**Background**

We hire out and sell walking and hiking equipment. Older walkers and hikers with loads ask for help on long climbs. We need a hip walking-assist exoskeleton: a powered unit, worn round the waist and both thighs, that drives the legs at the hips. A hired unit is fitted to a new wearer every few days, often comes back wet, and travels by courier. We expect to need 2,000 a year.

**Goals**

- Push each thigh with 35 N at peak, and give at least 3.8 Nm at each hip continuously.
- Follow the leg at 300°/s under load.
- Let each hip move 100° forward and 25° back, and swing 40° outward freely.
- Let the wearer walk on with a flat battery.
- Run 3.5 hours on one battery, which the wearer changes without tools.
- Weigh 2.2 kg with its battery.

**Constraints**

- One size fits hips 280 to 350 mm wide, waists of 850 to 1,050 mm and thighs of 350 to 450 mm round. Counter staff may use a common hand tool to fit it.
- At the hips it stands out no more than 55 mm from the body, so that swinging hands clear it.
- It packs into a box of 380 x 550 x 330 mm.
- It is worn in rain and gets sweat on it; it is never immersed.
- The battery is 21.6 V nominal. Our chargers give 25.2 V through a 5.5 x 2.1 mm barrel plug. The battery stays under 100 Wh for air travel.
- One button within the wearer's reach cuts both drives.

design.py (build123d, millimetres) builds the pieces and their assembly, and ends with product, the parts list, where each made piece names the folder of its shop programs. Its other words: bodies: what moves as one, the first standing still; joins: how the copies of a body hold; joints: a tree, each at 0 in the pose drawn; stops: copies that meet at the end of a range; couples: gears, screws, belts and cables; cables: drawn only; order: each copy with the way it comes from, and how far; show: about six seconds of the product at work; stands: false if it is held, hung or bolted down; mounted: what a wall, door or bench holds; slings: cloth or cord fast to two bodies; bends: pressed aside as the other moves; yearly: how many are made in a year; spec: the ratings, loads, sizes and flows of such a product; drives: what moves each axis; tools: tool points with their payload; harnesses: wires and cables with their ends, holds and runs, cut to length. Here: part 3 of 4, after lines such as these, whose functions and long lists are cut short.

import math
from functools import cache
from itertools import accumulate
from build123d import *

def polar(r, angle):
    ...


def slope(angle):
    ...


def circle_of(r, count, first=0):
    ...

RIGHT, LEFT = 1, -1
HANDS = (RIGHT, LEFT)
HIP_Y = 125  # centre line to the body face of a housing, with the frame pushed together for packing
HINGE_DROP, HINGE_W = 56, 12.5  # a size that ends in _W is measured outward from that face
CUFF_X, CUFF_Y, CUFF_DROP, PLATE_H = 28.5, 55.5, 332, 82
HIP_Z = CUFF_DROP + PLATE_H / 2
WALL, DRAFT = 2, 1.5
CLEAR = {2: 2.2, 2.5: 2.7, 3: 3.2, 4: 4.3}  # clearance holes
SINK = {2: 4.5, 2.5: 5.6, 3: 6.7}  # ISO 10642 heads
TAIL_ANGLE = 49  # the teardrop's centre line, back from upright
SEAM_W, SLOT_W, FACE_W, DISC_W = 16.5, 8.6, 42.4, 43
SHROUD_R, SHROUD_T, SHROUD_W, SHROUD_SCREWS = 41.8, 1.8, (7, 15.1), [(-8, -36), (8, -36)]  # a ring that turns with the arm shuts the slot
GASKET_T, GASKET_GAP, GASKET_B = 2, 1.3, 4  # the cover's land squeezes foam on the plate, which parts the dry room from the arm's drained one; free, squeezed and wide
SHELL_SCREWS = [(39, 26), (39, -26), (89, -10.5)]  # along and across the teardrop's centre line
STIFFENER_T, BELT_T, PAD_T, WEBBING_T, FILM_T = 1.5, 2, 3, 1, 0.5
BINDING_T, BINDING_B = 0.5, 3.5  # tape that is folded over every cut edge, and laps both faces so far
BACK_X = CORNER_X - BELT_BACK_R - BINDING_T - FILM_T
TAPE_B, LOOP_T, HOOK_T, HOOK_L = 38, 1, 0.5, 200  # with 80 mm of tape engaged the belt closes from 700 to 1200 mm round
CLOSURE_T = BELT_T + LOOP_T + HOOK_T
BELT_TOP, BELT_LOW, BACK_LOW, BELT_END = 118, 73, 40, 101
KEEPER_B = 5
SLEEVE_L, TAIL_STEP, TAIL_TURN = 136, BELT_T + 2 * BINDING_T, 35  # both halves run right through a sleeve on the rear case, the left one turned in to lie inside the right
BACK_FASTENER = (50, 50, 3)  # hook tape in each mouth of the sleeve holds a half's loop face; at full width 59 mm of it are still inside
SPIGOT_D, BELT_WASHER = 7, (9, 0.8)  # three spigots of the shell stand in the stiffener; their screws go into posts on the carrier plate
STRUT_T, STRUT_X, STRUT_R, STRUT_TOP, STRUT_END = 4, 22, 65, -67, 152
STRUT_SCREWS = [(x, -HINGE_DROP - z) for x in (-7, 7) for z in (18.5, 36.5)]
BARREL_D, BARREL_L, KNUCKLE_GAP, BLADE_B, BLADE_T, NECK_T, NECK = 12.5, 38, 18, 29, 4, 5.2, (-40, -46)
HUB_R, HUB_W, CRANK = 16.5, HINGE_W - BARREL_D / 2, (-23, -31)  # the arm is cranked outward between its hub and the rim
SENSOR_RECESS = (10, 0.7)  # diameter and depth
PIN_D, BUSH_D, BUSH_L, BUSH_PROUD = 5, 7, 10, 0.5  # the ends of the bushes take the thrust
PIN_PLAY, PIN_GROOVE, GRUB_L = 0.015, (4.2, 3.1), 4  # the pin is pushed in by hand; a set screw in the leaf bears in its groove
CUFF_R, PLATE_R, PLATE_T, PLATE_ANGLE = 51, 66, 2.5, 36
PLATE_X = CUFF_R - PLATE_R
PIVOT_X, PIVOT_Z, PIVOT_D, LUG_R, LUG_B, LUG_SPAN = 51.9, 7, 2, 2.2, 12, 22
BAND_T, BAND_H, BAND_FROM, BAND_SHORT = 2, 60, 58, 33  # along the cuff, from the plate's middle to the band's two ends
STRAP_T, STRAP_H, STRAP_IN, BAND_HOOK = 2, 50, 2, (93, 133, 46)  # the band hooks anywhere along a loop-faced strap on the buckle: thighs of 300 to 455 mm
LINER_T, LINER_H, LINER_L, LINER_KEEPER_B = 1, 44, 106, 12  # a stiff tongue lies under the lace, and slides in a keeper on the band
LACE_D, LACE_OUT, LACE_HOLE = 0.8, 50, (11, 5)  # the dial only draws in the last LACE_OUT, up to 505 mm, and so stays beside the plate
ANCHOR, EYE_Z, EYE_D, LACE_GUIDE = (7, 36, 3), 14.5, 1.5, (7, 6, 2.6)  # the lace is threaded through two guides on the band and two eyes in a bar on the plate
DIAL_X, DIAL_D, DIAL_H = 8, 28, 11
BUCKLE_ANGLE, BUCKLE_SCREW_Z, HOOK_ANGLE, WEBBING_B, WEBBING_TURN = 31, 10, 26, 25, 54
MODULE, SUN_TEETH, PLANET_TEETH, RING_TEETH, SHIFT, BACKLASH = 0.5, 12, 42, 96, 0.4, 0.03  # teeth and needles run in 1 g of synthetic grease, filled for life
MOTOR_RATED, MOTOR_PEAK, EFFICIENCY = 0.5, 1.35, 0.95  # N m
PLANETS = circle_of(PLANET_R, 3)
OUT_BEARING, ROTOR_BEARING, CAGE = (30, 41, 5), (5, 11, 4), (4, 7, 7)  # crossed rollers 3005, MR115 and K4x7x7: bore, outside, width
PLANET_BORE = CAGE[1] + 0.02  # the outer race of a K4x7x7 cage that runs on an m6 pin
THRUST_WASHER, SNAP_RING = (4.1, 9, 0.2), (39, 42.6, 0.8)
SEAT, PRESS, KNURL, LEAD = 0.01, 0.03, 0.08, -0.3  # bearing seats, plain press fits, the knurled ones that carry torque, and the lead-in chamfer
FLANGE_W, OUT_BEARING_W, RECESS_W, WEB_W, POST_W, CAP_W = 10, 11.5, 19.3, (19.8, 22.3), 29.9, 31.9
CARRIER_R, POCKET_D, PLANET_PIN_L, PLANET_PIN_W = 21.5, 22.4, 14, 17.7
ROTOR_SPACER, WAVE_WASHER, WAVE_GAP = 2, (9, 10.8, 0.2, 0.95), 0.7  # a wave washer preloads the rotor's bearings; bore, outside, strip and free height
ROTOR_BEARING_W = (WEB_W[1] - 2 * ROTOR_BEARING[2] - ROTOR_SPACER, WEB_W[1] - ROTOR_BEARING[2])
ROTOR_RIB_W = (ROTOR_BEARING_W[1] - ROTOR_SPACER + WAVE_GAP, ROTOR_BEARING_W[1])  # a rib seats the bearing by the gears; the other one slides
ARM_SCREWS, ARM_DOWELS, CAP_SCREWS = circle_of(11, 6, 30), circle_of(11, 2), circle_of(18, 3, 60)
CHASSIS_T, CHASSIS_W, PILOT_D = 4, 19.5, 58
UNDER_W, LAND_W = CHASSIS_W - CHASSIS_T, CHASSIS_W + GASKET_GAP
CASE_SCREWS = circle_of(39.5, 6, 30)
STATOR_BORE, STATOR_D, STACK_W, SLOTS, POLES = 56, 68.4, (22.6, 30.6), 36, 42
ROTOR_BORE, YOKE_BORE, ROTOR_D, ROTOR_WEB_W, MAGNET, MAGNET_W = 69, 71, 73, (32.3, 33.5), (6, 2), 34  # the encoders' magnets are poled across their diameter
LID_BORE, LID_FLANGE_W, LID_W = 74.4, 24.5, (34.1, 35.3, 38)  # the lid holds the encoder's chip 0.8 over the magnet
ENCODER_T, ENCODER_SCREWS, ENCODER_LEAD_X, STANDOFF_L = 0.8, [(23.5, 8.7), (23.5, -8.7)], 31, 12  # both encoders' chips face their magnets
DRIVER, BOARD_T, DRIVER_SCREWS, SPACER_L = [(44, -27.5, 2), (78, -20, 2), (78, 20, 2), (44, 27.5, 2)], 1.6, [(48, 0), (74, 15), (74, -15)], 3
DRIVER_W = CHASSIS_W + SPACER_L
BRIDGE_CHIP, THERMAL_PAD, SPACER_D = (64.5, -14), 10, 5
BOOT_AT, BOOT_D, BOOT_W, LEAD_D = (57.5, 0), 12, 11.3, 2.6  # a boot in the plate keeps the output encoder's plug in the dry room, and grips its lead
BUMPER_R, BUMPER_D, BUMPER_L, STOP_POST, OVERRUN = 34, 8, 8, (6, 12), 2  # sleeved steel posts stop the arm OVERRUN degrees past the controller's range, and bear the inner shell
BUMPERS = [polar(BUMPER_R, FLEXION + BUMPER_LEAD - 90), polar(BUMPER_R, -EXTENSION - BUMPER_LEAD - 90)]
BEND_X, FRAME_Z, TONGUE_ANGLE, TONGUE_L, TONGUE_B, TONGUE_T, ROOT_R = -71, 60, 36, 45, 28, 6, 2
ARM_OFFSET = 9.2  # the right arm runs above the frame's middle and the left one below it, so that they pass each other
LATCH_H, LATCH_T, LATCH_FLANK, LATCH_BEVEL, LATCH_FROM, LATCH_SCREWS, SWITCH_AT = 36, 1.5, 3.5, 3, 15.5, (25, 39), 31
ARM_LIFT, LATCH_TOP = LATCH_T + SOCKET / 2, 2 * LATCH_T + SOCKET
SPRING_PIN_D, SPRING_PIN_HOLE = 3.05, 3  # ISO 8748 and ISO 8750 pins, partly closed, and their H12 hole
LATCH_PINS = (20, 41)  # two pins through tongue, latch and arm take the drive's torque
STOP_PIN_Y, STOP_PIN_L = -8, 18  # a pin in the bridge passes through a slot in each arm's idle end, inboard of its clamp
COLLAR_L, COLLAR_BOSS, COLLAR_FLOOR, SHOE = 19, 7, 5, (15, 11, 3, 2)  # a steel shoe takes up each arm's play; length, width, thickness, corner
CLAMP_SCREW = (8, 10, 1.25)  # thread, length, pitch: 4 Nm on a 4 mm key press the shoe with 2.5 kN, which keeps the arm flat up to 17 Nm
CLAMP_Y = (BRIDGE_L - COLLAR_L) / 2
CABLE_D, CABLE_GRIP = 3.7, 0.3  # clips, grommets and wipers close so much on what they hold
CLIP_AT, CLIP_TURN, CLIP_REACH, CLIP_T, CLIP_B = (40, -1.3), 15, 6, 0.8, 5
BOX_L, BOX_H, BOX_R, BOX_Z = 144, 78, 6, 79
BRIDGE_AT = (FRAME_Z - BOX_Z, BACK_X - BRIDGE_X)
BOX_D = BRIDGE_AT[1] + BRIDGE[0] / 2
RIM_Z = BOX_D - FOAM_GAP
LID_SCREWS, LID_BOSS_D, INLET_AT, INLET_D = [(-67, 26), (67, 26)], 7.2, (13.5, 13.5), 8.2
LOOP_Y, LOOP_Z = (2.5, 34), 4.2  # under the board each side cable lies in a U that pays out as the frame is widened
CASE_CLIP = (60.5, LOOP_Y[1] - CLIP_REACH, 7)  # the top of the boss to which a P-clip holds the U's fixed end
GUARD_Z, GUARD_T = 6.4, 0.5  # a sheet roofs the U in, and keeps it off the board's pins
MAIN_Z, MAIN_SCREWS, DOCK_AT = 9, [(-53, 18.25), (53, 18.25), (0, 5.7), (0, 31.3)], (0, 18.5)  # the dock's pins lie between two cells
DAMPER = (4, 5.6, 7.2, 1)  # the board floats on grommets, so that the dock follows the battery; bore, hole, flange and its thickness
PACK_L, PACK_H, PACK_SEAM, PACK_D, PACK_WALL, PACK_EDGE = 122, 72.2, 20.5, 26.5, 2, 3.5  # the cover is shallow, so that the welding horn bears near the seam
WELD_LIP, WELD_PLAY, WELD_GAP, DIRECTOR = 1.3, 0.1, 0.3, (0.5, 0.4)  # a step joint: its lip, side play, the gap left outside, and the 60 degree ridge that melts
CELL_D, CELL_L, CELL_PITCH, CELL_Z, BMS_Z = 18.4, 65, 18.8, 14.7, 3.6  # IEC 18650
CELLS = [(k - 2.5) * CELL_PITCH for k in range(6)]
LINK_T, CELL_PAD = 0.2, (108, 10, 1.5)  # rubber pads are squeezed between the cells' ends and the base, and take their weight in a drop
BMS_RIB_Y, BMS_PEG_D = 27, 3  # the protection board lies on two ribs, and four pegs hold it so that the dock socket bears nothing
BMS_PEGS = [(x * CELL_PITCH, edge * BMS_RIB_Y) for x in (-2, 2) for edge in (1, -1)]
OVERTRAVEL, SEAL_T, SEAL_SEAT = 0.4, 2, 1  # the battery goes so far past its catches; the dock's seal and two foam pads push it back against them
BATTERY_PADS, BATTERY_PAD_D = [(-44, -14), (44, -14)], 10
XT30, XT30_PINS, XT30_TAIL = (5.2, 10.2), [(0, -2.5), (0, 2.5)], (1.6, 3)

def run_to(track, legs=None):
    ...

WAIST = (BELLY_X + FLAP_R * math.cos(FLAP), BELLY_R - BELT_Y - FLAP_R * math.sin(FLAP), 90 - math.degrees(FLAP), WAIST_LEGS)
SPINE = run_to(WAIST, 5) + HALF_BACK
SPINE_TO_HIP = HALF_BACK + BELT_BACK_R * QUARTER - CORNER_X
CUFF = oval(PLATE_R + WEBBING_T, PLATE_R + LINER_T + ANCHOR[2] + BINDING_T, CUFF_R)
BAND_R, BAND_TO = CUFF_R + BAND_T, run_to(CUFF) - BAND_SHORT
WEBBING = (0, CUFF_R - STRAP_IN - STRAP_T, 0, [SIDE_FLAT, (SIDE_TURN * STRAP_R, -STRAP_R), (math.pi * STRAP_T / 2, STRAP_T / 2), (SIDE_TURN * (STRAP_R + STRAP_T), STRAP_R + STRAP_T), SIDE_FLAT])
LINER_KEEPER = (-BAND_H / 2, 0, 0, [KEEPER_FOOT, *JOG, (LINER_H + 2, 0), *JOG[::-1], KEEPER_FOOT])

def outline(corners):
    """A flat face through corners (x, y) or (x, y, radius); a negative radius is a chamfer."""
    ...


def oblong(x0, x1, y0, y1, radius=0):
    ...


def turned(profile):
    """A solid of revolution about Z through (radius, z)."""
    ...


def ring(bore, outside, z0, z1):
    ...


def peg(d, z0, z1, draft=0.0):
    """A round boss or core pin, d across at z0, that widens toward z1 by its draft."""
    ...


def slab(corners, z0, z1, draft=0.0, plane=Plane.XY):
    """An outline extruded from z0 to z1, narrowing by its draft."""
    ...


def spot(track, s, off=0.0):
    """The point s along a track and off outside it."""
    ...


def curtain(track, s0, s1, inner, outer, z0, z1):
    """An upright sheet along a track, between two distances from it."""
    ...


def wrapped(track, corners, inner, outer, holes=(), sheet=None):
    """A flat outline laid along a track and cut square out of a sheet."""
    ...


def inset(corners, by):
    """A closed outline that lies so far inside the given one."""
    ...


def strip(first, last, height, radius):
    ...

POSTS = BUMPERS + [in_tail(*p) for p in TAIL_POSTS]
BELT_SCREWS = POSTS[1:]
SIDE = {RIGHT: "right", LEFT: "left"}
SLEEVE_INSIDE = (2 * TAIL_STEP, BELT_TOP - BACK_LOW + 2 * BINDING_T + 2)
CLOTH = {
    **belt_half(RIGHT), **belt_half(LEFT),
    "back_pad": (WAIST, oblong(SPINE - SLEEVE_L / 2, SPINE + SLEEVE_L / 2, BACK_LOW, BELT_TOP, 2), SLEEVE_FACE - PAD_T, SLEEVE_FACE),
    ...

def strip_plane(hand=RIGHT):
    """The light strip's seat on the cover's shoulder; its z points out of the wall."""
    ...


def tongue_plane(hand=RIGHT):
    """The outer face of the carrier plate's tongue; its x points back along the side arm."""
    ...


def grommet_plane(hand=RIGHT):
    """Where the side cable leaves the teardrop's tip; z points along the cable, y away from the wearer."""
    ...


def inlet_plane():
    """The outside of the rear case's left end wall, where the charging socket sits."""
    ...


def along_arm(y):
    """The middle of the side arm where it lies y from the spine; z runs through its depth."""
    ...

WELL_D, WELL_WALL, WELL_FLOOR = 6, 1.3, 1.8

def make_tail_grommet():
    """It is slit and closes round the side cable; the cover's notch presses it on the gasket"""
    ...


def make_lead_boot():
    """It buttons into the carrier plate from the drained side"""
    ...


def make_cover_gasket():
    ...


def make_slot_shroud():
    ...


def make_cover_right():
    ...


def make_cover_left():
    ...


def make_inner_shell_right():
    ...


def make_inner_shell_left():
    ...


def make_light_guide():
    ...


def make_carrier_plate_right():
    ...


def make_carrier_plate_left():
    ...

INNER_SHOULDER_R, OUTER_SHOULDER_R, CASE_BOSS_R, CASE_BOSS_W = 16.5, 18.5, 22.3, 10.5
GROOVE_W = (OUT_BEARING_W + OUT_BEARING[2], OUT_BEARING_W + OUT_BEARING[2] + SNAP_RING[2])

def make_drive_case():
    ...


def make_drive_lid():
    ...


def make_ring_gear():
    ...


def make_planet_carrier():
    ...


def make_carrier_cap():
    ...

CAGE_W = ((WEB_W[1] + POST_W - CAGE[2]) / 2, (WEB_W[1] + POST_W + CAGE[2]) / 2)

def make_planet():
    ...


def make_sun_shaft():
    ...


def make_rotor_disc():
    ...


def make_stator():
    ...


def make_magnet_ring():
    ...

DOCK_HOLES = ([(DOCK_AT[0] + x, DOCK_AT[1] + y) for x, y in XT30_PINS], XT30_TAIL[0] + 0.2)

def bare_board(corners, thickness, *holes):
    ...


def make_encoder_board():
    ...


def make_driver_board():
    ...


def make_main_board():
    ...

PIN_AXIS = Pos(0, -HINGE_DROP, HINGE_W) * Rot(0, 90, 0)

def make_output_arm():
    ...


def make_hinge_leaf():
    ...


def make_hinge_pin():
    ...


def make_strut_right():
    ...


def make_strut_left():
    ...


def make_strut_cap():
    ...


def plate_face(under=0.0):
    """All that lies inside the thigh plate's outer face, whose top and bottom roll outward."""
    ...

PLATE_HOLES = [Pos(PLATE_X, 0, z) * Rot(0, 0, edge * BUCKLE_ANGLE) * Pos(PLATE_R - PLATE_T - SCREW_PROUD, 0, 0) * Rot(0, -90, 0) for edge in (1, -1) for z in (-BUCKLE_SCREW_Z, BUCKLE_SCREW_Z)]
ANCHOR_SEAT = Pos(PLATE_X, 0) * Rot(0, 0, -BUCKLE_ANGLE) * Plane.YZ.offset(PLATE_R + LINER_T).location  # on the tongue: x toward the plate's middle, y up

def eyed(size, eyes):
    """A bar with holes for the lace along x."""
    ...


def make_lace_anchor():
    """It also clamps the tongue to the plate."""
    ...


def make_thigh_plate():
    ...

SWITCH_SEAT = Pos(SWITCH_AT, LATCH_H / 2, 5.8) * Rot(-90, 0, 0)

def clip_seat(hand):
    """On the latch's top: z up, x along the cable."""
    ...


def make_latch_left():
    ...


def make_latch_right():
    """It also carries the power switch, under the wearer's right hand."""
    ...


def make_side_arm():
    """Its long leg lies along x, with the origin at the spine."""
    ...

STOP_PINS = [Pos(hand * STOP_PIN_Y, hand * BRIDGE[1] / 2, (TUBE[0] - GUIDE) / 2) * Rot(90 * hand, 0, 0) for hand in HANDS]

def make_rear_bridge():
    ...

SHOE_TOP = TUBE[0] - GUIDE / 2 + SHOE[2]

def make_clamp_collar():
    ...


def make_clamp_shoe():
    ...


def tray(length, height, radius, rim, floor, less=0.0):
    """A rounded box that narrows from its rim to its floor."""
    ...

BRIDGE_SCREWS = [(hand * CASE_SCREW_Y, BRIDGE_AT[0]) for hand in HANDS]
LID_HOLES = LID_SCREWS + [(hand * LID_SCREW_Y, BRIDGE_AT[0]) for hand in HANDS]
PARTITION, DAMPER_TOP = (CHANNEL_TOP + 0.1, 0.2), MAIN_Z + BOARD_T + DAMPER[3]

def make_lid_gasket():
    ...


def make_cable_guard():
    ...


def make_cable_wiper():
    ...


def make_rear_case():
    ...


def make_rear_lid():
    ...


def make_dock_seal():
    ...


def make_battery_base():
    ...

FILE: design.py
def make_battery_cover():
    with BuildPart() as room:
        add(tray(PACK_L, PACK_H, BOX_R, PACK_SEAM, PACK_D - PACK_WALL, PACK_WALL))
        fillet(room.edges().group_by(Axis.Z)[-1], PACK_EDGE - PACK_WALL)
        add(tray(PACK_L, PACK_H, BOX_R, PACK_SEAM, PACK_SEAM + WELD_LIP, (PACK_WALL - WELD_PLAY) / 2))
    with BuildPart() as cradles:  # two ribs hold the cells down
        with GridLocations(1, 40, 1, 2):
            add(slab(oblong(CELLS[0] - 8.5, CELLS[-1] + 8.5, -0.65, 0.65), PACK_D - PACK_WALL, CELL_Z + 4.5, 0.8))
        with Locations(*[(x, 0, CELL_Z) for x in CELLS]):
            Cylinder(CELL_D / 2, 50, rotation=(90, 0, 0), mode=Mode.SUBTRACT)
    with BuildPart() as part:
        add(tray(PACK_L, PACK_H, BOX_R, PACK_SEAM + WELD_GAP, PACK_D))
        fillet(part.edges().group_by(Axis.Z)[-1], PACK_EDGE)
        add(room.part, mode=Mode.SUBTRACT)
        add(cradles.part)
    return part.part


def cell_pad_outline():
    return outline(strip(-CELL_PAD[0] / 2, CELL_PAD[0] / 2, CELL_PAD[1], 1))


def make_cell_pad():
    with BuildPart() as part:
        extrude(cell_pad_outline(), amount=CELL_PAD[2])
    return part.part


# ---- Cloth
def make_belt_right():
    return wrapped(*CLOTH["belt_right"])


def make_belt_left():
    return wrapped(*CLOTH["belt_left"])


def make_belt_stiffener_right():
    return wrapped(*CLOTH["belt_stiffener_right"])


def make_belt_stiffener_left():
    return wrapped(*CLOTH["belt_stiffener_left"])


def make_hip_pad_right():
    return wrapped(*CLOTH["hip_pad_right"])


def make_hip_pad_left():
    return wrapped(*CLOTH["hip_pad_left"])


def make_back_pad():
    return wrapped(*CLOTH["back_pad"])


def make_loop_tape():
    return wrapped(*CLOTH["loop_tape"])


def make_hook_tape():
    return wrapped(*CLOTH["hook_tape"])


def make_belt_reflector():
    return wrapped(*CLOTH["belt_reflector"])


def make_pull_tab():
    return wrapped(*CLOTH["pull_tab"])


def make_cuff_band():
    return wrapped(*CLOTH["cuff_band"])


def make_cuff_strap():
    return wrapped(*CLOTH["cuff_strap"])


def make_cuff_hook_tape():
    return wrapped(*CLOTH["cuff_hook_tape"])


def make_cuff_reflector():
    return wrapped(*CLOTH["cuff_reflector"])


def make_cuff_tongue():
    return wrapped(*CLOTH["cuff_tongue"])


def make_plate_pad():
    return wrapped(*CLOTH["plate_pad"])


def make_cuff_webbing():
    """A loop round the buckle's bar, stitched to both faces of the strap."""
    return curtain(WEBBING, 0, run_to(WEBBING), 0, WEBBING_T, -WEBBING_B / 2, WEBBING_B / 2)


def make_tongue_keeper():
    return curtain(LINER_KEEPER, 0, run_to(LINER_KEEPER), -FILM_T / 2, FILM_T / 2, -LINER_KEEPER_B / 2, LINER_KEEPER_B / 2)


KEEPER_INSIDE, FOLD_R, BUTT_GAP = (BELT_T + CLOSURE_T + 2 * BINDING_T, BELT_TOP - BELT_LOW + 2 * BINDING_T + 1), 1, 0.4


def closed_loop(inside, thickness, width):
    """A strip that is folded round what it holds, until its ends meet."""
    with BuildPart() as part:
        with BuildSketch():
            RectangleRounded(*(size + 2 * thickness for size in inside), FOLD_R + thickness)
            RectangleRounded(*inside, FOLD_R, mode=Mode.SUBTRACT)
            with Locations((-inside[0] / 2, 0)):
                Rectangle(3 * thickness, BUTT_GAP, mode=Mode.SUBTRACT)
        extrude(amount=width / 2, both=True)
    return part.part


def make_keeper():
    return closed_loop(KEEPER_INSIDE, WEBBING_T, KEEPER_B)


def make_back_sleeve():
    """The back pad is sewn on across its seam."""
    return closed_loop(SLEEVE_INSIDE, FILM_T, SLEEVE_L)


def make_back_fastener():
    """A flat hand in the sleeve parts it from the belt while the width is set."""
    with BuildPart() as part:
        with BuildSketch():
            RectangleRounded(*BACK_FASTENER)
        extrude(amount=HOOK_T)
    return part.part


# ---- Bought parts
def socketed(profile, key, top, depth):
    with BuildPart() as part:
        add(turned(profile))
        add(slab(circle_of(key / math.sqrt(3), 6), top, top - depth), mode=Mode.SUBTRACT)
    return part.part


def shank(d, length):
    return [(0, -length), (d / 2, -length, -0.1 * d)]

def make_sunk_screw(d, length):
    return socketed([*shank(d, length), (d / 2, (d - SINK[d]) / 2), (SINK[d] / 2, 0), (0, 0)], 0.65 * d, 0, 0.44 * d)


def make_button_screw(d, length):
    head_d, head_h = {2.5: (4.7, 1.4), 3: (5.7, 1.65), 4: (7.6, 2.2)}[d]
    return socketed([*shank(d, length), (d / 2, 0), (head_d / 2, 0), (head_d / 2, 0.45 * head_h, 0.5 * head_h), (0.4 * d, head_h), (0, head_h)], 0.62 * d, head_h, 0.6 * head_h)


def make_tapping_screw(d, length):
    head_h = 0.83 * d
    return socketed([(0, -length), (0.1 * d, -length), (d / 2, 0.8 * d - length), (d / 2, 0), (0.95 * d, 0), (0.95 * d, head_h, 0.45 * d), (0, head_h)], 0.6 * d, head_h, 0.5 * head_h)


def make_nut(d, across, height):
    with BuildPart() as part:
        with BuildSketch():
            RegularPolygon(across / 2, 6, major_radius=False)
            Circle(d / 2, mode=Mode.SUBTRACT)
        extrude(amount=height)
    return part.part


def make_dowel(d, length):
    return turned([(0, 0), (d / 2, 0, -0.2), (d / 2, length, -0.2), (0, length)])


def make_bearing_ring(bore, outside, width, outer):
    parting = bore + 0.32 * (outside - bore)
    return turned([(parting / 2 + 0.05, 0), (outside / 2, 0, LEAD), (outside / 2, width, LEAD), (parting / 2 + 0.05, width)] if outer else [(bore / 2, 0, -0.2), (parting / 2, 0), (parting / 2, width), (bore / 2, width, -0.2)])


def make_hinge_bush():
    bore, outside = (PIN_D + 0.025) / 2, (BUSH_D + PRESS) / 2
    return turned([(bore, 0, -0.1), (outside, 0, LEAD), (outside, BUSH_L, LEAD), (bore, BUSH_L, -0.1)])


def make_retaining_ring():
    bore, outside, thickness = SNAP_RING
    with BuildPart() as part:
        add(ring(bore, outside, 0, thickness))
        add(slab(oblong(0, outside, -4, 4), 0, thickness), mode=Mode.SUBTRACT)
    return part.part


def make_grub_screw(d, length):
    return socketed([*shank(d, length), (d / 2, 0), (0, 0)], d / 2, 0, d / 2)


def make_wave_washer():
    """Three waves, drawn at their free height."""
    bore, outside, thickness, height = WAVE_WASHER
    wave = lambda angle: (height - thickness) / 2 * math.cos(math.radians(3 * angle)) - thickness / 2
    rims = [Edge.make_spline([Vector(*polar(d / 2, angle), wave(angle)) for angle in range(0, 360, 15)], periodic=True, parameters=list(range(25))) for d in (bore, outside)]
    return Solid.extrude(Face.make_surface_from_curves(*rims), (0, 0, thickness))


def make_binding(panel):
    """One length of tape, folded over the edge all round a panel and stitched through both laps."""
    track, corners, inner, outer, _ = CLOTH[panel]
    with BuildPart() as part:
        add(wrapped(track, inset(corners, -BINDING_T), inner - BINDING_T, outer + BINDING_T))
        add(wrapped(track, inset(corners, BINDING_B), inner - 1, outer + 1), mode=Mode.SUBTRACT)
        add(wrapped(track, corners, inner, outer), mode=Mode.SUBTRACT)
    return part.part


CLIP_R = (CABLE_D - CABLE_GRIP) / 2
CLIP_CABLE = (CLIP_REACH, CLIP_R + CLIP_T)


def make_cable_clip():
    with BuildPart() as part:
        with BuildSketch(Plane.YZ):
            add(outline(oblong(-2.7, CLIP_REACH, 0, 2 * CLIP_T)))
            with Locations(CLIP_CABLE):
                Circle(CLIP_R + CLIP_T)
                Circle(CLIP_R, mode=Mode.SUBTRACT)
        extrude(amount=CLIP_B / 2, both=True)
        add(peg(CLEAR[2.5], 0, 2 * CLIP_T), mode=Mode.SUBTRACT)
    return part.part


def make_board_damper():
    bore, hole, flange, lip = DAMPER
    return turned([(bore / 2, -lip), (flange / 2, -lip, 0.3), (flange / 2, 0), (hole / 2, 0), (hole / 2, BOARD_T), (flange / 2, BOARD_T), (flange / 2, BOARD_T + lip, 0.3), (bore / 2, BOARD_T + lip)])


def make_standoff():
    with BuildPart() as part:
        add(slab(circle_of(4 / math.sqrt(3), 6), -STANDOFF_L, 0))
        add(peg(2.5, 0, 5))
        add(peg(2.5, -STANDOFF_L, 6 - STANDOFF_L), mode=Mode.SUBTRACT)
    return part.part


def make_cell():
    return turned([(0, 0), (CELL_D / 2, 0, 0.5), (CELL_D / 2, CELL_L - 1.2, 0.5), (3.3, CELL_L - 1.2), (3.3, CELL_L), (0, CELL_L)])


def make_cell_strip(span):
    """A nickel strip over one cell or two, with a tab that reaches the protection board."""
    half, tab = span / 2 + 4, BMS_Z - CELL_Z
    return slab([(-half, 4, 1), (-half, -4, 1), (-3, -4), (-3, tab), (3, tab), (3, -4), (half, -4, 1), (half, 4, 1)], -LINK_T / 2, LINK_T / 2, plane=Plane.XZ)


def make_protection_board():
    with BuildPart() as part:
        add(bare_board(oblong(-55, 55, -CELL_L / 2, CELL_L / 2, 3), 1, DOCK_HOLES, (BMS_PEGS, BMS_PEG_D + 0.4)))
        with Locations((0, 0, -0.6)), GridLocations(16, 18, 5, 2):
            Box(6, 5, 1.2)
    return part.part


DOCK_Z = (MAIN_Z + BOARD_T, MAIN_Z + BOARD_T + 8, BOX_D + WALL + OVERTRAVEL + BMS_Z)


def xt30_body(less, z0, z1):
    return slab(oblong(less - XT30[0] / 2, XT30[0] / 2 - less, less - XT30[1] / 2, XT30[1] / 2 - less, 0.8), z0, z1)


def make_dock_plug():
    with BuildPart() as part:
        add(xt30_body(0, *DOCK_Z[:2]))
        add(xt30_body(0.6, DOCK_Z[1] - 6, DOCK_Z[1]), mode=Mode.SUBTRACT)
        with Locations(*XT30_PINS):
            add(peg(XT30_TAIL[0], DOCK_Z[0] - XT30_TAIL[1], DOCK_Z[0]))
    return part.part


def make_dock_socket():
    with BuildPart() as part:
        add(xt30_body(0, DOCK_Z[1] + OVERTRAVEL, DOCK_Z[2]))
        add(xt30_body(0.65, DOCK_Z[1] + OVERTRAVEL - 5.8, DOCK_Z[2]))
        with Locations(*XT30_PINS):
            add(peg(XT30_TAIL[0], DOCK_Z[2], DOCK_Z[2] + XT30_TAIL[1]))
    return part.part


def make_power_switch():
    with BuildPart() as part:
        add(turned([(0, -LATCH_FLANK), (3, -LATCH_FLANK, LEAD), (3, 0), (4, 0), (4, 13.5), (2.5, 13.5), (2.5, 15), (4.5, 15, 1), (4.5, 21, 3.5), (0, 21)]))
        add(slab(circle_of(9 / math.sqrt(3), 6), 0, 4))
    return part.part


def make_charge_socket():
    return turned([(0, -13), (3.25, -13), (3.25, -8), (4, -8), (4, 0), (5, 0), (5, 2, 0.5), (2.85, 2), (2.85, -7), (1, -7), (1, 1), (0, 1)])


def make_socket_cap():
    return turned([(1.3, -2), (3.15, -2, -0.6), (3.15, 2), (5.5, 2), (5.5, 3.5, 0.8), (0, 3.5), (0, 1.5), (1.3, 1.5)])


def make_dial_base():
    with BuildPart() as part:
        add(turned([(0, 0), (DIAL_D / 2 + 0.5, 0), (DIAL_D / 2 + 0.5, 1.5, 1), (11, 1.5), (11, 7), (0, 7)]))
    return part.part


def make_dial_knob():
    with BuildPart() as part:
        add(turned([(0, 7.05), (11.05, 7.05), (11.05, 3.5), (DIAL_D / 2, 3.5), (DIAL_D / 2, DIAL_H - 0.5, 1.2), (6, DIAL_H), (0, DIAL_H)]))
        with Locations((0, 0, 5)), PolarLocations(DIAL_D / 2 + 0.5, 30):
            Cylinder(0.9, 7, mode=Mode.SUBTRACT)
    return part.part


CATCH_SEAT = Pos(PLATE_X, 0) * Rot(0, 0, BUCKLE_ANGLE) * Pos(PLATE_R, 0)  # x points out of the plate, y along the band
TAB_SEAT = CATCH_SEAT * Pos(3.5, -10) * Rot(0, 0, -78)
BUCKLE_CATCH, BUCKLE_TAB, BUCKLE_THREAD = (-2.5, 13.5, 11, 28), (29, 15), 7  # front, back, height and width; length and width


def hook_section(play=0.0):
    """The catch leans against the band's pull, which so draws the frame down on the plate; the tab pulls it off"""
    front, back, height, width = BUCKLE_CATCH
    corners = [(x, y - x * slope(HOOK_ANGLE), radius) for x, y, radius in ((-5, front - play / 4, 0), (height, front - play / 4, 1.5), (height, back + play, 5), (-5, back + play, 0))]
    return slab(corners, -width / 2 - play, width / 2 + play, plane=Plane(CATCH_SEAT))


def make_buckle_latch():
    with BuildPart() as part:
        add(hook_section())
        add(plate_face(), mode=Mode.SUBTRACT)
        with Locations(*[CATCH_SEAT * Pos(0, 0, z) * Rot(0, 90, 0) for z in (-BUCKLE_SCREW_Z, BUCKLE_SCREW_Z)]):
            add(peg(2.5, -1, BUCKLE_THREAD), mode=Mode.SUBTRACT)
    return part.part


def make_buckle_tab():
    return slab(oblong(0, BUCKLE_TAB[0], -WEBBING_T / 2, WEBBING_T / 2), -BUCKLE_TAB[1] / 2, BUCKLE_TAB[1] / 2, plane=Plane(TAB_SEAT))


def make_buckle_frame():
    flank, half = [(23, 13, 2), (31, 17, 4), (42, 21, 3), (BAND_FROM - 1, 21, 3)], WEBBING_B / 2 + 0.5
    with BuildPart() as part:
        add(wrapped(CUFF, [(s, -z, radius) for s, z, radius in flank] + flank[::-1], -WEBBING_T, 6))
        add(curtain(CUFF, WEBBING_TURN - 2, BAND_FROM - 1.5, -STRAP_IN - STRAP_T, 0, -half - 3, half + 3))
        add(wrapped(CUFF, strip(23.5, 29.5, WEBBING_B, 1.5), 0, 9))  # the raised bar that holds the tab
        add(hook_section(0.2), mode=Mode.SUBTRACT)
        add(curtain(CUFF, WEBBING_TURN - 2.4, BAND_FROM, -5, 8, -half, half), mode=Mode.SUBTRACT)
        add(curtain(CUFF, WEBBING_TURN - 0.5, BAND_FROM - 1.5, -STRAP_IN - STRAP_T, -STRAP_IN, -half - 1, half + 1))
        add(make_buckle_tab(), mode=Mode.SUBTRACT)
    return part.part


# ---- Where things stand
FLIP = Rot(180, 0, 0)
PELVIS = Pos(0, 0, HIP_Z)
BACK = Plane((BACK_X, 0, HIP_Z + BOX_Z), x_dir=(0, -1, 0), z_dir=(-1, 0, 0)).location
DOCK = BACK * Pos(0, 0, BOX_D + WALL)
PACK = DOCK * Pos(0, 0, OVERTRAVEL)
SLEEVE = BACK * Pos(0, 0, -FILM_T - SLEEVE_INSIDE[0] / 2)
INLET = BACK * inlet_plane().location
FRAME = BACK * Pos(0, *BRIDGE_AT)


def hip(hand):
    """On the hip axis in the housing's body face: y up, z outward."""
    return Plane((0, -hand * HIP_Y, HIP_Z), x_dir=(hand, 0, 0), z_dir=(0, -hand, 0)).location


def tail(hand):
    """The same, with x along the teardrop's centre line."""
    return hip(hand) * Rot(0, 0, 90 + hand * TAIL_ANGLE)


def tongue(hand):
    return hip(hand) * tongue_plane(hand).location


def cuff(hand):
    return Pos(CUFF_X, -hand * CUFF_Y, HIP_Z - CUFF_DROP)


def handed(hand):
    """Turns a piece of the right side over for the left."""
    return Location() if hand == RIGHT else FLIP


def pivot(hand):
    return cuff(hand) * Pos(PIVOT_X, 0, PIVOT_Z) * handed(hand)


def band(hand):
    return cuff(hand) * handed(hand)


def dial(hand):
    return band(hand) * Pos(DIAL_X, -BAND_R) * Rot(90, 0, 0)


def collar(hand):
    return FRAME * Rot(0, 0, 90 - 90 * hand) * Pos(CLAMP_Y, 0)


def clamp(hand):
    return collar(hand) * Pos(0, ARM_OFFSET)


def clip(hand):
    return tongue(hand) * clip_seat(hand)


def case_clip(hand):
    x, y, z = CASE_CLIP
    return BACK * Pos(hand * x, y, z + 2 * CLIP_T) * Rot(0, 180, 0)


def lace_guide(edge):
    """On the inside of the right band, near its end: x along the lace."""
    s = BAND_TO - 13.5
    seat = Vector(*spot(CUFF, s, -0.2), edge * EYE_Z)
    inward = Vector(*spot(CUFF, s, -1), edge * EYE_Z) - seat
    return Plane(seat, x_dir=(inward.Y, -inward.X, 0), z_dir=inward).location


def grommet(hand):
    return hip(hand) * grommet_plane(hand).location


def at_hips(places, w):
    """Mirrored places in the right and the left housing."""
    return [hip(hand) * Pos(hand * x, y, w) for hand in HANDS for x, y in places]


def both(frame, piece, spots=((0, 0),), z=0.0, turn=Location()):
    """Copies at the same spots on the right and on the left."""
    return [frame(hand) * Pos(x, y, z) * turn * piece for hand in HANDS for x, y in spots]


def keeper_place():
    s = SPINE + SPINE_TO_HIP + BELT_END
    middle = Vector(spot(WAIST, s, KEEPER_INSIDE[0] / 2 - BELT_T - BINDING_T))
    out = (Vector(spot(WAIST, s, CLOSURE_T)) - middle).normalized()
    return PELVIS * Plane(middle + (0, 0, (BELT_TOP + BELT_LOW) / 2), x_dir=out, z_dir=out.cross(Vector(0, 0, 1))).location


SWITCH = tongue(RIGHT) * SWITCH_SEAT

if __name__ == "__main__":
    out_inner, out_outer, rotor_inner, rotor_outer = (make_bearing_ring(*size, outer) for size in (OUT_BEARING, ROTOR_BEARING) for outer in (False, True))
    planet, magnet, encoder, cell = make_planet(), make_dowel(*MAGNET), make_encoder_board(), make_cell()
    shell_screw, light_guide, cable_clip = make_tapping_screw(2.9, 13), make_light_guide(), make_cable_clip()
    post, gasket = ring(3, STOP_POST[0], -STOP_POST[1], 0), make_cover_gasket()
    assembly = Compound(children=[
        FRAME * make_rear_bridge(),  # Rear bridge-1
        *both(collar, make_clamp_collar()),  # Clamp collar
        *both(clamp, make_clamp_shoe(), z=SHOE_TOP - SHOE[2]),  # Clamp shoe
        *both(clamp, make_grub_screw(*CLAMP_SCREW[:2]), z=SHOE_TOP + CLAMP_SCREW[1]),  # Width screw
        *both(tongue, make_side_arm(), turn=along_arm(0)),  # Side arm
        *[FRAME * place * make_dowel(SPRING_PIN_D, STOP_PIN_L) for place in STOP_PINS],  # Stop pin
        *both(tongue, make_dowel(SPRING_PIN_D, 10), [(a, -ARM_OFFSET) for a in LATCH_PINS], -TONGUE_T),  # Latch pin
        *[place(hand) * cable_clip for place in (clip, case_clip) for hand in HANDS],  # Cable clip
        *both(clip, make_button_screw(2.5, 5), z=2 * CLIP_T),  # Clip screw
        *both(case_clip, make_tapping_screw(2.2, 6.5), turn=FLIP),  # Case clip screw
        *both(grommet, make_tail_grommet()),  # Tail grommet
        tongue(RIGHT) * make_latch_right(),  # Latch right-1
        tongue(LEFT) * make_latch_left(),  # Latch left-1
        *both(tongue, make_button_screw(4, 22), [(a, 0) for a in LATCH_SCREWS], LATCH_TOP),  # Latch screw
        SWITCH * make_power_switch(),  # Power switch-1
        hip(RIGHT) * make_cover_right(),  # Cover right-1
        hip(LEFT) * make_cover_left(),  # Cover left-1
        hip(RIGHT) * make_inner_shell_right(),  # Inner shell right-1
        hip(LEFT) * make_inner_shell_left(),  # Inner shell left-1
        *[hip(hand) * strip_plane(hand).location * light_guide for hand in HANDS],  # Light guide
        *[tail(hand) * Pos(s, hand * t, UNDER_W - WELL_FLOOR) * FLIP * shell_screw for hand in HANDS for s, t in SHELL_SCREWS],  # Shell screw
        hip(RIGHT) * make_carrier_plate_right(),  # Carrier plate right-1
        hip(LEFT) * make_carrier_plate_left(),  # Carrier plate left-1
        *[hip(hand) * Pos(0, 0, CHASSIS_W + GASKET_T / 2) * Rot(0, 90 - 90 * hand, 0) * gasket for hand in HANDS],  # Cover gasket
        *both(tail, make_lead_boot(), [BOOT_AT]),  # Lead boot
        *[place * post for place in at_hips(BUMPERS, UNDER_W)],  # Stop post
        *[place * post for place in at_hips(POSTS[2:], UNDER_W)],  # Belt post
        *[place * make_sunk_screw(3, 10) for place in at_hips(POSTS, CHASSIS_W)],  # Stop screw
        *[place * ring(STOP_POST[0] - 0.3, BUMPER_D, -BUMPER_L, 0) for place in at_hips(BUMPERS, UNDER_W)],  # Bumper
        *both(tail, make_drive_case()),  # Drive case
        *both(tail, make_drive_lid()),  # Drive lid
        *both(tail, make_sunk_screw(2.5, 10), CASE_SCREWS, UNDER_W, FLIP),  # Case screw
        *both(tail, make_stator()),  # Motor stator
        *both(hip, make_magnet_ring()),  # Motor rotor
        *both(hip, make_rotor_disc()),  # Rotor disc
        *both(hip, magnet, z=MAGNET_W),  # Rotor magnet
        *both(hip, make_sun_shaft()),  # Sun shaft
        *both(hip, ring(CLEAR[2.5], 6, 0, 0.5), z=ROTOR_BEARING_W[0] - 0.5),  # Sun washer
        *both(hip, make_button_screw(2.5, 5), z=ROTOR_BEARING_W[0] - 0.5, turn=FLIP),  # Sun screw
        *[hip(hand) * Pos(0, 0, w) * rotor_inner for hand in HANDS for w in ROTOR_BEARING_W],  # Rotor bearing inner
        *[hip(hand) * Pos(0, 0, w) * rotor_outer for hand in HANDS for w in ROTOR_BEARING_W],  # Rotor bearing outer
        *both(hip, ring(ROTOR_BEARING[0] + 0.05, 6.5, -ROTOR_SPACER, 0), z=ROTOR_BEARING_W[1]),  # Rotor spacer
        *both(hip, make_wave_washer(), z=ROTOR_RIB_W[0] - WAVE_GAP / 2),  # Wave washer
        *both(hip, make_ring_gear(), turn=Rot(0, 0, 180 / RING_TEETH)),  # Ring gear
        *both(hip, planet, PLANETS, turn=Rot(0, 0, 180 / PLANET_TEETH)),  # Planet
        *both(hip, ring(CAGE[0], PLANET_BORE - 0.04, *CAGE_W), PLANETS),  # Needle cage
        *[hip(hand) * Pos(x, y, w) * ring(*THRUST_WASHER[:2], 0, THRUST_WASHER[2]) for hand in HANDS for w in (WEB_W[1], POST_W - THRUST_WASHER[2]) for x, y in PLANETS],  # Thrust washer
        *both(hip, make_dowel(CAGE[0], PLANET_PIN_L), PLANETS, PLANET_PIN_W),  # Planet pin
        *both(hip, make_planet_carrier()),  # Planet carrier
        *both(hip, make_carrier_cap()),  # Carrier cap
        *both(hip, make_sunk_screw(2, 6), CAP_SCREWS, CAP_W),  # Cap screw
        *both(hip, out_inner, z=OUT_BEARING_W),  # Output bearing inner
        *both(hip, out_outer, z=OUT_BEARING_W),  # Output bearing outer
        *both(hip, make_retaining_ring(), z=GROOVE_W[0]),  # Retaining ring
        *both(hip, ring(OUT_BEARING[0] + 0.1, 2 * INNER_SHOULDER_R, FLANGE_W, OUT_BEARING_W)),  # Bearing shim
        *both(hip, make_output_arm()),  # Output arm
        *both(hip, make_slot_shroud()),  # Slot shroud
        *both(hip, make_sunk_screw(2.5, 6), SHROUD_SCREWS, SHROUD_W[0], FLIP),  # Shroud screw
        *both(hip, make_dowel(3, 8), ARM_DOWELS, HUB_W + 0.25),  # Arm dowel
        *both(hip, make_sunk_screw(3, 10), ARM_SCREWS, HUB_W, FLIP),  # Arm screw
        *both(hip, magnet, z=HUB_W + SENSOR_RECESS[1]),  # Output magnet
        *[tail(hand) * seat * encoder for hand in HANDS for seat in (Pos(0, 0, LID_W[2] + ENCODER_T) * FLIP, Pos(0, 0, SEAM_W - STANDOFF_L - ENCODER_T))],  # Encoder board
        *both(tail, make_standoff(), ENCODER_SCREWS, SEAM_W),  # Encoder standoff
        *both(tail, make_button_screw(2.5, 4), ENCODER_SCREWS, LID_W[2] + ENCODER_T),  # Encoder screw
        *both(tail, make_button_screw(2.5, 5), ENCODER_SCREWS, SEAM_W - STANDOFF_L - ENCODER_T, FLIP),  # Standoff screw
        *both(tail, make_driver_board(), z=DRIVER_W),  # Driver board
        *both(tail, slab(strip(-THERMAL_PAD / 2, THERMAL_PAD / 2, THERMAL_PAD, 0), 0, SPACER_L + 0.5), [BRIDGE_CHIP], CHASSIS_W),  # Thermal pad
        *both(tail, ring(CLEAR[2.5], SPACER_D, 0, SPACER_L), DRIVER_SCREWS, CHASSIS_W),  # Driver spacer
        *both(tail, make_button_screw(2.5, 8), DRIVER_SCREWS, DRIVER_W + BOARD_T),  # Driver screw
        *both(hip, make_hinge_leaf(), [(0, -HINGE_DROP)], HINGE_W),  # Hinge leaf
        *both(hip, make_hinge_pin(), turn=PIN_AXIS),  # Hinge pin
        *both(hip, make_grub_screw(3, GRUB_L), [(0, -HINGE_DROP)], HINGE_W - PIN_GROOVE[0] / 2 - GRUB_L, FLIP),  # Hinge set screw
        *[hip(hand) * PIN_AXIS * handed(end) * Pos(0, 0, KNUCKLE_GAP / 2 - BUSH_PROUD) * make_hinge_bush() for hand in HANDS for end in HANDS],  # Hinge bush
        PELVIS * make_strut_right(),  # Strut right-1
        PELVIS * make_strut_left(),  # Strut left-1
        *both(hip, make_sunk_screw(3, 8), STRUT_SCREWS, HINGE_W + STRUT_T),  # Strut screw
        *both(pivot, make_strut_cap()),  # Strut cap
        *both(pivot, make_dowel(PIVOT_D, LUG_SPAN), [(0, LUG_SPAN / 2)], turn=Rot(90, 0, 0)),  # Tilt pin
        *both(cuff, make_thigh_plate()),  # Thigh plate
        *both(cuff, make_plate_pad()),  # Plate pad
        *both(band, make_cuff_band()),  # Cuff band
        *both(band, make_binding("cuff_band")),  # Cuff binding
        *both(band, make_cuff_hook_tape()),  # Cuff hook tape
        *both(band, make_cuff_strap()),  # Cuff strap
        *both(band, make_tongue_keeper(), [(DIAL_X, BINDING_T + FILM_T / 2 - CUFF_R)], turn=Rot(0, 90, 0)),  # Tongue keeper
        *[band(hand) * lace_guide(edge) * eyed(LACE_GUIDE, [0]) for hand in HANDS for edge in (1, -1)],  # Lace guide
        *both(band, make_cuff_reflector()),  # Cuff reflector
        *both(band, make_cuff_tongue()),  # Cuff tongue
        *both(band, make_cuff_webbing()),  # Cuff webbing
        *both(band, make_buckle_frame()),  # Buckle frame
        *both(band, make_buckle_tab()),  # Buckle tab
        *both(band, make_buckle_latch()),  # Buckle latch
        *[band(hand) * place * make_sunk_screw(2.5, 8) for hand in HANDS for place in PLATE_HOLES[:2]],  # Buckle screw
        *both(band, make_lace_anchor(), turn=ANCHOR_SEAT),  # Lace anchor
        *[band(hand) * place * make_sunk_screw(2.5, 6) for hand in HANDS for place in PLATE_HOLES[2:]],  # Anchor screw
        *both(dial, make_dial_base()),  # Dial base
        *both(dial, make_dial_knob()),  # Dial knob
        BACK * make_rear_case(),  # Rear case-1
        *[BACK * Pos(x, y) * FLIP * make_sunk_screw(3, 12) for x, y in BRIDGE_SCREWS],  # Bridge screw
        *[BACK * Pos(x, y, BOX_D) * ring(3, 4, -4, 0) for x, y in LID_SCREWS],  # Insert
        BACK * Pos(0, 0, GUARD_Z) * make_cable_guard(),  # Cable guard-1
        BACK * Pos(0, 0, MAIN_Z) * make_main_board(),  # Main board-1
        *[BACK * Pos(x, y, MAIN_Z) * make_board_damper() for x, y in MAIN_SCREWS],  # Board damper
        *[BACK * Pos(x, y, DAMPER_TOP) * ring(CLEAR[2.5], 6, 0, 0.5) for x, y in MAIN_SCREWS],  # Board washer
        *[BACK * Pos(x, y, DAMPER_TOP + 0.5) * make_tapping_screw(2.2, 6.5) for x, y in MAIN_SCREWS],  # Board screw
        *[BACK * Plane((hand * (BOX_L / 2 - WALL), LOOP_Y[0], LOOP_Z), x_dir=(0, 1, 0), z_dir=(1, 0, 0)).location * make_cable_wiper() for hand in HANDS],  # Cable wiper
        BACK * Pos(0, 0, RIM_Z) * make_lid_gasket(),  # Lid gasket-1
        DOCK * Pos(0, 0, -SEAL_SEAT) * make_dock_seal(),  # Dock seal-1
        *[DOCK * Pos(x, y, -SEAL_SEAT) * peg(BATTERY_PAD_D, 0, SEAL_T) for x, y in BATTERY_PADS],  # Battery pad
        INLET * make_socket_cap(),  # Socket cap-1
        BACK * Pos(DOCK_AT) * make_dock_plug(),  # Dock plug-1
        INLET * make_charge_socket(),  # Charge socket-1
        INLET * Pos(0, 0, -WALL) * FLIP * make_nut(8, 10, 2),  # Socket nut-1
        BACK * Pos(0, 0, BOX_D) * make_rear_lid(),  # Rear lid-1
        *[BACK * Pos(x, y, BOX_D + WALL) * make_sunk_screw(3, 8) for x, y in LID_HOLES],  # Lid screw
        PACK * make_battery_base(),  # Battery base-1
        PACK * make_battery_cover(),  # Battery cover-1
        PACK * Pos(0, 0, BMS_Z) * make_protection_board(),  # Protection board-1
        BACK * Pos(DOCK_AT) * make_dock_socket(),  # Dock socket-1
        *[PACK * Pos(hand * 29, 0, BMS_Z + 1) * slab(oblong(-25, 25, -25, 25), 0, 1) for hand in HANDS],  # Cell cushion
        *[PACK * Pos(x, 0, CELL_Z) * Rot(90 * (-1) ** k, 0, 0) * Pos(0, 0, -CELL_L / 2) * cell for k, x in enumerate(CELLS)],  # Cell
        *[PACK * Pos(x + CELL_PITCH / 2, (-1) ** k * (CELL_L + LINK_T) / 2, CELL_Z) * make_cell_strip(CELL_PITCH) for k, x in enumerate(CELLS[:-1])],  # Cell link
        *[PACK * Pos(x, -(CELL_L + LINK_T) / 2, CELL_Z) * make_cell_strip(0) for x in (CELLS[0], CELLS[-1])],  # Cell tab
        *[PACK * Pos(0, 0, CELL_Z) * Rot(-90 * edge, 0, 0) * Pos(0, 0, CELL_L / 2 + LINK_T) * make_cell_pad() for edge in (1, -1)],  # Cell pad

        PELVIS * make_back_pad(),  # Back pad-1
        PELVIS * make_belt_right(),  # Belt right-1
        PELVIS * make_belt_left(),  # Belt left-1
        PELVIS * make_binding("belt_right"),  # Binding right-1
        PELVIS * make_binding("belt_left"),  # Binding left-1
        PELVIS * make_belt_stiffener_right(),  # Belt stiffener right-1
        PELVIS * make_belt_stiffener_left(),  # Belt stiffener left-1
        PELVIS * make_hip_pad_right(),  # Hip pad right-1
        PELVIS * make_hip_pad_left(),  # Hip pad left-1
        PELVIS * make_loop_tape(),  # Loop tape-1
        PELVIS * make_hook_tape(),  # Hook tape-1
        PELVIS * make_belt_reflector(),  # Belt reflector-1
        PELVIS * make_pull_tab(),  # Pull tab-1
        keeper_place() * make_keeper(),  # Keeper-1
        *[place * FLIP * ring(CLEAR[3], BELT_WASHER[0], 0, BELT_WASHER[1]) for place in at_hips(BELT_SCREWS, -STIFFENER_T)],  # Belt washer
        *[place * FLIP * make_button_screw(3, 10) for place in at_hips(BELT_SCREWS, -STIFFENER_T - BELT_WASHER[1])],  # Belt screw
        SLEEVE * Rot(0, -90, 0) * make_back_sleeve(),  # Back sleeve-1
        *[SLEEVE * Rot(0, 90 - 90 * hand, 0) * Pos((SLEEVE_L - BACK_FASTENER[0]) / 2 - 3, 0, SLEEVE_INSIDE[0] / 2 - HOOK_T) * make_back_fastener() for hand in HANDS],  # Back fastener
    ])


# ---- The product
FORWARD, BACKWARD, UP, DOWN = [1, 0, 0], [-1, 0, 0], [0, 0, 1], [0, 0, -1]
BLUE, BLACK, CHARCOAL = "#454e70 plastic", "#141416 paint", "#2d2d32 fabric"


def at(place, x=0.0, y=0.0, z=0.0):
    return [round(v, 3) for v in (place * Pos(x, y, z)).position]


def way(place, x=0.0, y=0.0, z=0.0):
    return [round(v, 6) for v in (place * Pos(x, y, z)).position - place.position]


def each(name, count, hand=RIGHT):
    """The names of one side's copies; the right side's come first."""
    return [f"{name}-{k + 1 + count * (hand == LEFT)}" for k in range(count)]


def one(name, hand):
    return each(name, 1, hand)[0]


def put(copies, source, travel=40):
    return {"put": [copies] if isinstance(copies, str) else list(copies), "from": source, "travel": travel}


def thread(d, start, end, male=False, pitch=None):
    return {"male": male, "d": d, "pitch": pitch or {2.5: 0.45, 3: 0.5, 6: 1}[d], "from": start, "to": end}


MADE = [
    ("PC-ABS", BLUE, ["Cover right", "Cover left", "Inner shell right", "Inner shell left"]),
    ("PC-ABS V0", BLUE, ["Rear case", "Rear lid", "Battery base", "Battery cover"]),
    ("PC", "#eef0f5 plastic", ["Light guide"]),
    ("PA6-GF30", BLUE, ["Strut cap", "Thigh plate"]),
    ("aluminium 7075-T6", "#1b1b1f paint", ["Strut right", "Strut left"]),
    ("rubber EPDM", "black rubber", ["Tail grommet", "Lead boot", "Cell pad"]),
    ("foam", "black foam", ["Cover gasket", "Lid gasket", "Dock seal"]),  # closed-cell, self-adhesive
    ("felt", "black felt", ["Cable wiper"]),
    ("acetal (POM)", "black plastic", ["Slot shroud"]),
    ("PP", "black plastic", ["Belt stiffener right", "Belt stiffener left", "Cuff tongue"]),
    ("PET", "white plastic", ["Cable guard"]),
    ("aluminium 7075-T6", BLACK, ["Carrier plate right", "Carrier plate left"]),
    ("aluminium 6061-T6", "aluminium", ["Drive case", "Drive lid", "Rotor disc"]),
    ("aluminium 7075-T6", BLACK, ["Output arm"]),
    ("aluminium 6063-T6", "black anodised aluminium", ["Rear bridge"]),
    ("aluminium 6061-T6", "black anodised aluminium", ["Side arm", "Lace anchor"]),
    ("aluminium 6061-T6", BLACK, ["Clamp collar"]),
    ("stainless steel 304", "stainless steel", ["Clamp shoe"]),
    ("aluminium 6063-T6", "aluminium", ["Latch right", "Latch left"]),
    ("aluminium 7075-T6", "aluminium", ["Planet carrier", "Carrier cap"]),
    ("alloy steel 42CrMo4", BLACK, ["Hinge leaf"]),
    ("alloy steel 42CrMo4", "steel", ["Ring gear"]),
    ("case-hardening steel 16MnCr5", "steel", ["Sun shaft", "Planet"]),
    ("stainless steel 420", "stainless steel", ["Hinge pin"]),
    ("FR4", "green plastic", ["Encoder board", "Driver board", "Main board"]),
    ("fabric", CHARCOAL, ["Belt right", "Belt left", "Cuff band", "Plate pad"]),  # laminates of fabric, foam and mesh
    ("fabric", CHARCOAL, ["Cuff strap", "Back sleeve"]),  # woven nylon with sealed edges, the strap with a loop face
    ("foam", CHARCOAL, ["Hip pad right", "Hip pad left", "Back pad"]),  # faced with a thin mesh
    ("fabric", "#17171a fabric", ["Keeper", "Tongue keeper"]),
    ("fabric", "#17171a fabric", ["Loop tape", "Hook tape", "Cuff hook tape", "Back fastener"]),  # woven nylon hook and loop
    ("fabric", "#4a4a4f fabric", ["Cuff webbing"]),
    ("fabric", "#92929e fabric", ["Belt reflector", "Cuff reflector"]),
    ("fabric", "#e8602c fabric", ["Pull tab"]),
]
MOTOR = f"frameless brushless outer-rotor motor {ROTOR_D} x 11, {SLOTS} slots {POLES} poles, 24 V, {MOTOR_RATED} Nm at 3 A, {MOTOR_PEAK} Nm at 8 A peak"
OUTPUT_BEARING = "sealed slim crossed roller bearing 30x41x5, C0 1.9 kN, static moment 33 Nm"
BUCKLE = f"screw-on magnetic hook buckle with pull tab, for {WEBBING_B} mm webbing"
REEL = f"sew-on lace reel {DIAL_D} mm with ratchet and pull release, winds {2 * LACE_OUT} mm of lace"
BINDING = f"elastic binding tape 12 x {BINDING_T} off the roll, folded by the sewing machine's binder"
STANDARD = {  # machine screws go in with a dry locking patch, which also seals their threads
    "ISO7380 M2.5x4": ["Encoder screw"], "ISO7380 M2.5x5": ["Sun screw", "Standoff screw", "Clip screw"], "ISO7380 M2.5x8": ["Driver screw"], "ISO7380 M3x10": ["Belt screw"], "ISO7380 M4x22": ["Latch screw"],
    "ISO10642 M2x6": ["Cap screw"], "ISO10642 M2.5x6": ["Shroud screw", "Anchor screw"], "ISO10642 M2.5x8": ["Buckle screw"], "ISO10642 M2.5x10": ["Case screw"],
    "ISO10642 M3x8": ["Strut screw", "Lid screw"], "ISO10642 M3x10": ["Arm screw", "Stop screw"], "ISO10642 M3x12": ["Bridge screw"], "ISO4026 M3x4": ["Hinge set screw"],
    "ISO7089 M2.5": ["Sun washer", "Board washer"], "ISO4026 M8x10": ["Width screw"],
    "TAPPING 2.9x13": ["Shell screw"], "TAPPING 2.2x6.5": ["Board screw", "Case clip screw"], "INSERT M3x4": ["Insert"],
    "ISO2338 3x8": ["Arm dowel"], "MAGNET 6x2": ["Rotor magnet", "Output magnet"],
    "JACK 5.5x2.1": ["Charge socket"],
}
UNITS = {
    "Motor stator": {"bought": MOTOR, "material": "electrical steel", "finish": "copper", "grams": 68},
    "Motor rotor": {"bought": MOTOR, "material": "steel", "finish": "steel", "grams": 33},
    "Output bearing inner": {"bought": OUTPUT_BEARING, "material": "bearing steel 100Cr6", "finish": "steel", "grams": 7},
    "Output bearing outer": {"bought": OUTPUT_BEARING, "material": "bearing steel 100Cr6", "finish": "steel", "grams": 14},
    "Retaining ring": {"bought": "internal snap ring (circlip) for a 41 mm bore, 0.8 thick", "material": "spring steel", "finish": "steel", "grams": 1.4, "flexible": True},
    "Thrust washer": {"bought": "hardened shim washer 4x9x0.2", "material": "spring steel", "finish": "steel", "grams": 0.08},
    "Latch pin": {"bought": "coiled spring pin ISO 8748 3x10, stainless", "material": "stainless spring steel 301", "finish": "stainless steel", "grams": 0.45},
    "Stop pin": {"bought": "coiled spring pin ISO 8750 3x18, stainless", "material": "stainless spring steel 301", "finish": "stainless steel", "grams": 0.7},
    "Wave washer": {"bought": "wave spring washer 9x10.8x0.2 for an 11 mm bearing, 0.95 free, 11 N at 0.7", "material": "spring steel", "finish": "steel", "grams": 0.045, "flexible": True},
    "Rotor bearing inner": {"bought": "shielded ball bearing MR115ZZ 5x11x4", "material": "bearing steel 100Cr6", "finish": "steel", "grams": 0.5},
    "Rotor bearing outer": {"bought": "shielded ball bearing MR115ZZ 5x11x4", "material": "bearing steel 100Cr6", "finish": "steel", "grams": 1},
    "Rotor spacer": {"bought": "ground bearing spacer 5x6.5x2", "material": "steel", "finish": "steel", "grams": 0.2},
    "Tilt pin": {"bought": "solid hinge pin 2x22, knurled at one end, stainless", "material": "stainless steel 303", "finish": "stainless steel", "grams": 0.55},
    "Bearing shim": {"bought": "ground spacer ring 30x33x1.5, picked to stand 0.02 proud", "material": "steel", "finish": "steel", "grams": 1.7},
    "Needle cage": {"bought": "needle roller cage K4x7x7", "material": "bearing steel 100Cr6", "finish": "steel", "grams": 0.5},
    "Planet pin": {"bought": "hardened and ground dowel pin 4x14, m6, 60 HRC", "material": "bearing steel 100Cr6", "finish": "steel", "grams": 1.4},
    "Hinge bush": {"bought": "oil-filled sintered bronze bush 5x7x10", "material": "sintered bronze", "finish": "bronze", "grams": 1.2},
    "Stop post": {"bought": "round steel spacer 6x12, tapped M3", "material": "steel", "finish": "zinc steel", "grams": 2.1, "threads": [thread(3, [0, 0, 0], [0, 0, -STOP_POST[1]])]},
    "Bumper": {"bought": "urethane sleeve 8x8 for a 6 mm pin", "material": "TPU", "finish": "black rubber", "grams": 0.2},
    "Belt post": {"bought": "round aluminium spacer 6x12, tapped M3", "material": "aluminium 6061-T6", "finish": "aluminium", "grams": 0.7, "threads": [thread(3, [0, 0, 0], [0, 0, -STOP_POST[1]])]},
    "Belt washer": {"bought": "large washer ISO 7093 M3", "material": "stainless steel 304", "finish": "stainless steel", "grams": 0.35},
    "Encoder standoff": {"bought": "brass hexagon spacer M2.5x12, male and female", "material": "brass C360", "finish": "brass", "grams": 1.3,
                         "threads": [thread(2.5, [0, 0, 0], [0, 0, 5], True), thread(2.5, [0, 0, -STANDOFF_L], [0, 0, 6 - STANDOFF_L])]},
    "Driver spacer": {"bought": "nylon spacer 2.7x5x3", "material": "PA6", "finish": "white plastic", "grams": 0.05},
    "Thermal pad": {"bought": "self-adhesive thermal pad 10x10x3.5, 6 W/mK", "material": "silicone", "finish": "grey plastic", "grams": 0.8},
    "Cable clip": {"bought": "nylon P-clip, 3.4 mm bore, for a 3.5 to 4 mm cable", "material": "PA6", "finish": "black plastic", "grams": 0.2},
    "Battery pad": {"bought": "self-adhesive foam pad 10x2, round", "material": "foam", "finish": "black foam", "grams": 0.03},
    "Lace guide": {"bought": "sew-on nylon lace guide, 7 mm", "material": "PA6", "finish": "black plastic", "grams": 0.12},
    "Binding right": {"bought": f"{BINDING}, 1.7 m", "material": "fabric", "finish": "#17171a fabric", "grams": 3.4},
    "Binding left": {"bought": f"{BINDING}, 1.5 m", "material": "fabric", "finish": "#17171a fabric", "grams": 3},
    "Cuff binding": {"bought": f"{BINDING}, 0.6 m", "material": "fabric", "finish": "#17171a fabric", "grams": 1.2},
    "Board damper": {"bought": "silicone damping grommet, 4 bore, for a 5.6 mm hole in a 1.6 mm board", "material": "silicone", "finish": "black rubber", "grams": 0.1},
    "Socket cap": {"bought": "silicone sealing plug for a 5.5 mm socket", "material": "silicone", "finish": "black rubber", "grams": 0.3},
    "Buckle frame": {"bought": BUCKLE, "material": "PA6-GF30", "finish": "black plastic", "grams": 6},
    "Buckle tab": {"bought": BUCKLE, "material": "fabric", "finish": "#4a4a4f fabric", "grams": 0.3},
    "Buckle latch": {"bought": BUCKLE, "material": "PA6-GF30", "finish": BLUE, "grams": 5,
                     "threads": [thread(2.5, at(CATCH_SEAT, z=z), at(CATCH_SEAT, BUCKLE_THREAD, z=z)) for z in (-BUCKLE_SCREW_Z, BUCKLE_SCREW_Z)]},
    "Dial base": {"bought": REEL, "material": "acetal (POM)", "finish": BLUE, "grams": 6},
    "Dial knob": {"bought": REEL, "material": "acetal (POM)", "finish": BLUE, "grams": 4},
    "Power switch": {"bought": "sealed latching push-button switch, metal body with M6 stem and leads, 30 V 0.1 A", "material": "brass C360", "finish": BLACK, "grams": 7,
                     "threads": [thread(6, [0, 0, 0], [0, 0, -LATCH_FLANK], True)]},
    "Socket nut": {"bought": "panel nut M8x1", "material": "brass C360", "finish": "nickel", "grams": 0.6, "threads": [thread(8, [0, 0, 0], [0, 0, 2], pitch=1)]},
    "Dock plug": {"bought": "XT30UPB-M board plug, 15 A", "material": "PA6", "finish": "yellow plastic", "grams": 1},
    "Dock socket": {"bought": "XT30UPB-F board socket, long body, 15 A", "material": "PA6", "finish": "yellow plastic", "grams": 1.5},
    "Protection board": {"bought": "6S lithium protection board (BMS), 15 A, with balancing and thermistor", "material": "FR4", "finish": "green plastic", "grams": 18},
    "Cell": {"bought": "lithium-ion cell 18650, 3.6 V 2.9 Ah 10 A", "material": "steel DC01", "finish": "nickel steel", "grams": 46},
    "Cell cushion": {"bought": "double-sided foam tape 50x50x1", "material": "foam", "finish": "black foam", "grams": 0.5},
    "Cell link": {"bought": "nickel-plated cell strip 0.2 mm for two cells, with solder tab", "material": "steel DC01", "finish": "nickel steel", "grams": 0.5},
    "Cell tab": {"bought": "nickel-plated cell strip 0.2 mm for one cell, with solder tab", "material": "steel DC01", "finish": "nickel steel", "grams": 0.2},
}


def belt_pieces(hand):
    """What is sewn to a half of the belt."""
    own = ("Loop tape", "Belt reflector", "Pull tab") if hand == RIGHT else ("Hook tape",)
    return [f"{name} {SIDE[hand]}-1" for name in ("Binding", "Belt stiffener")] + [f"{name}-1" for name in own]
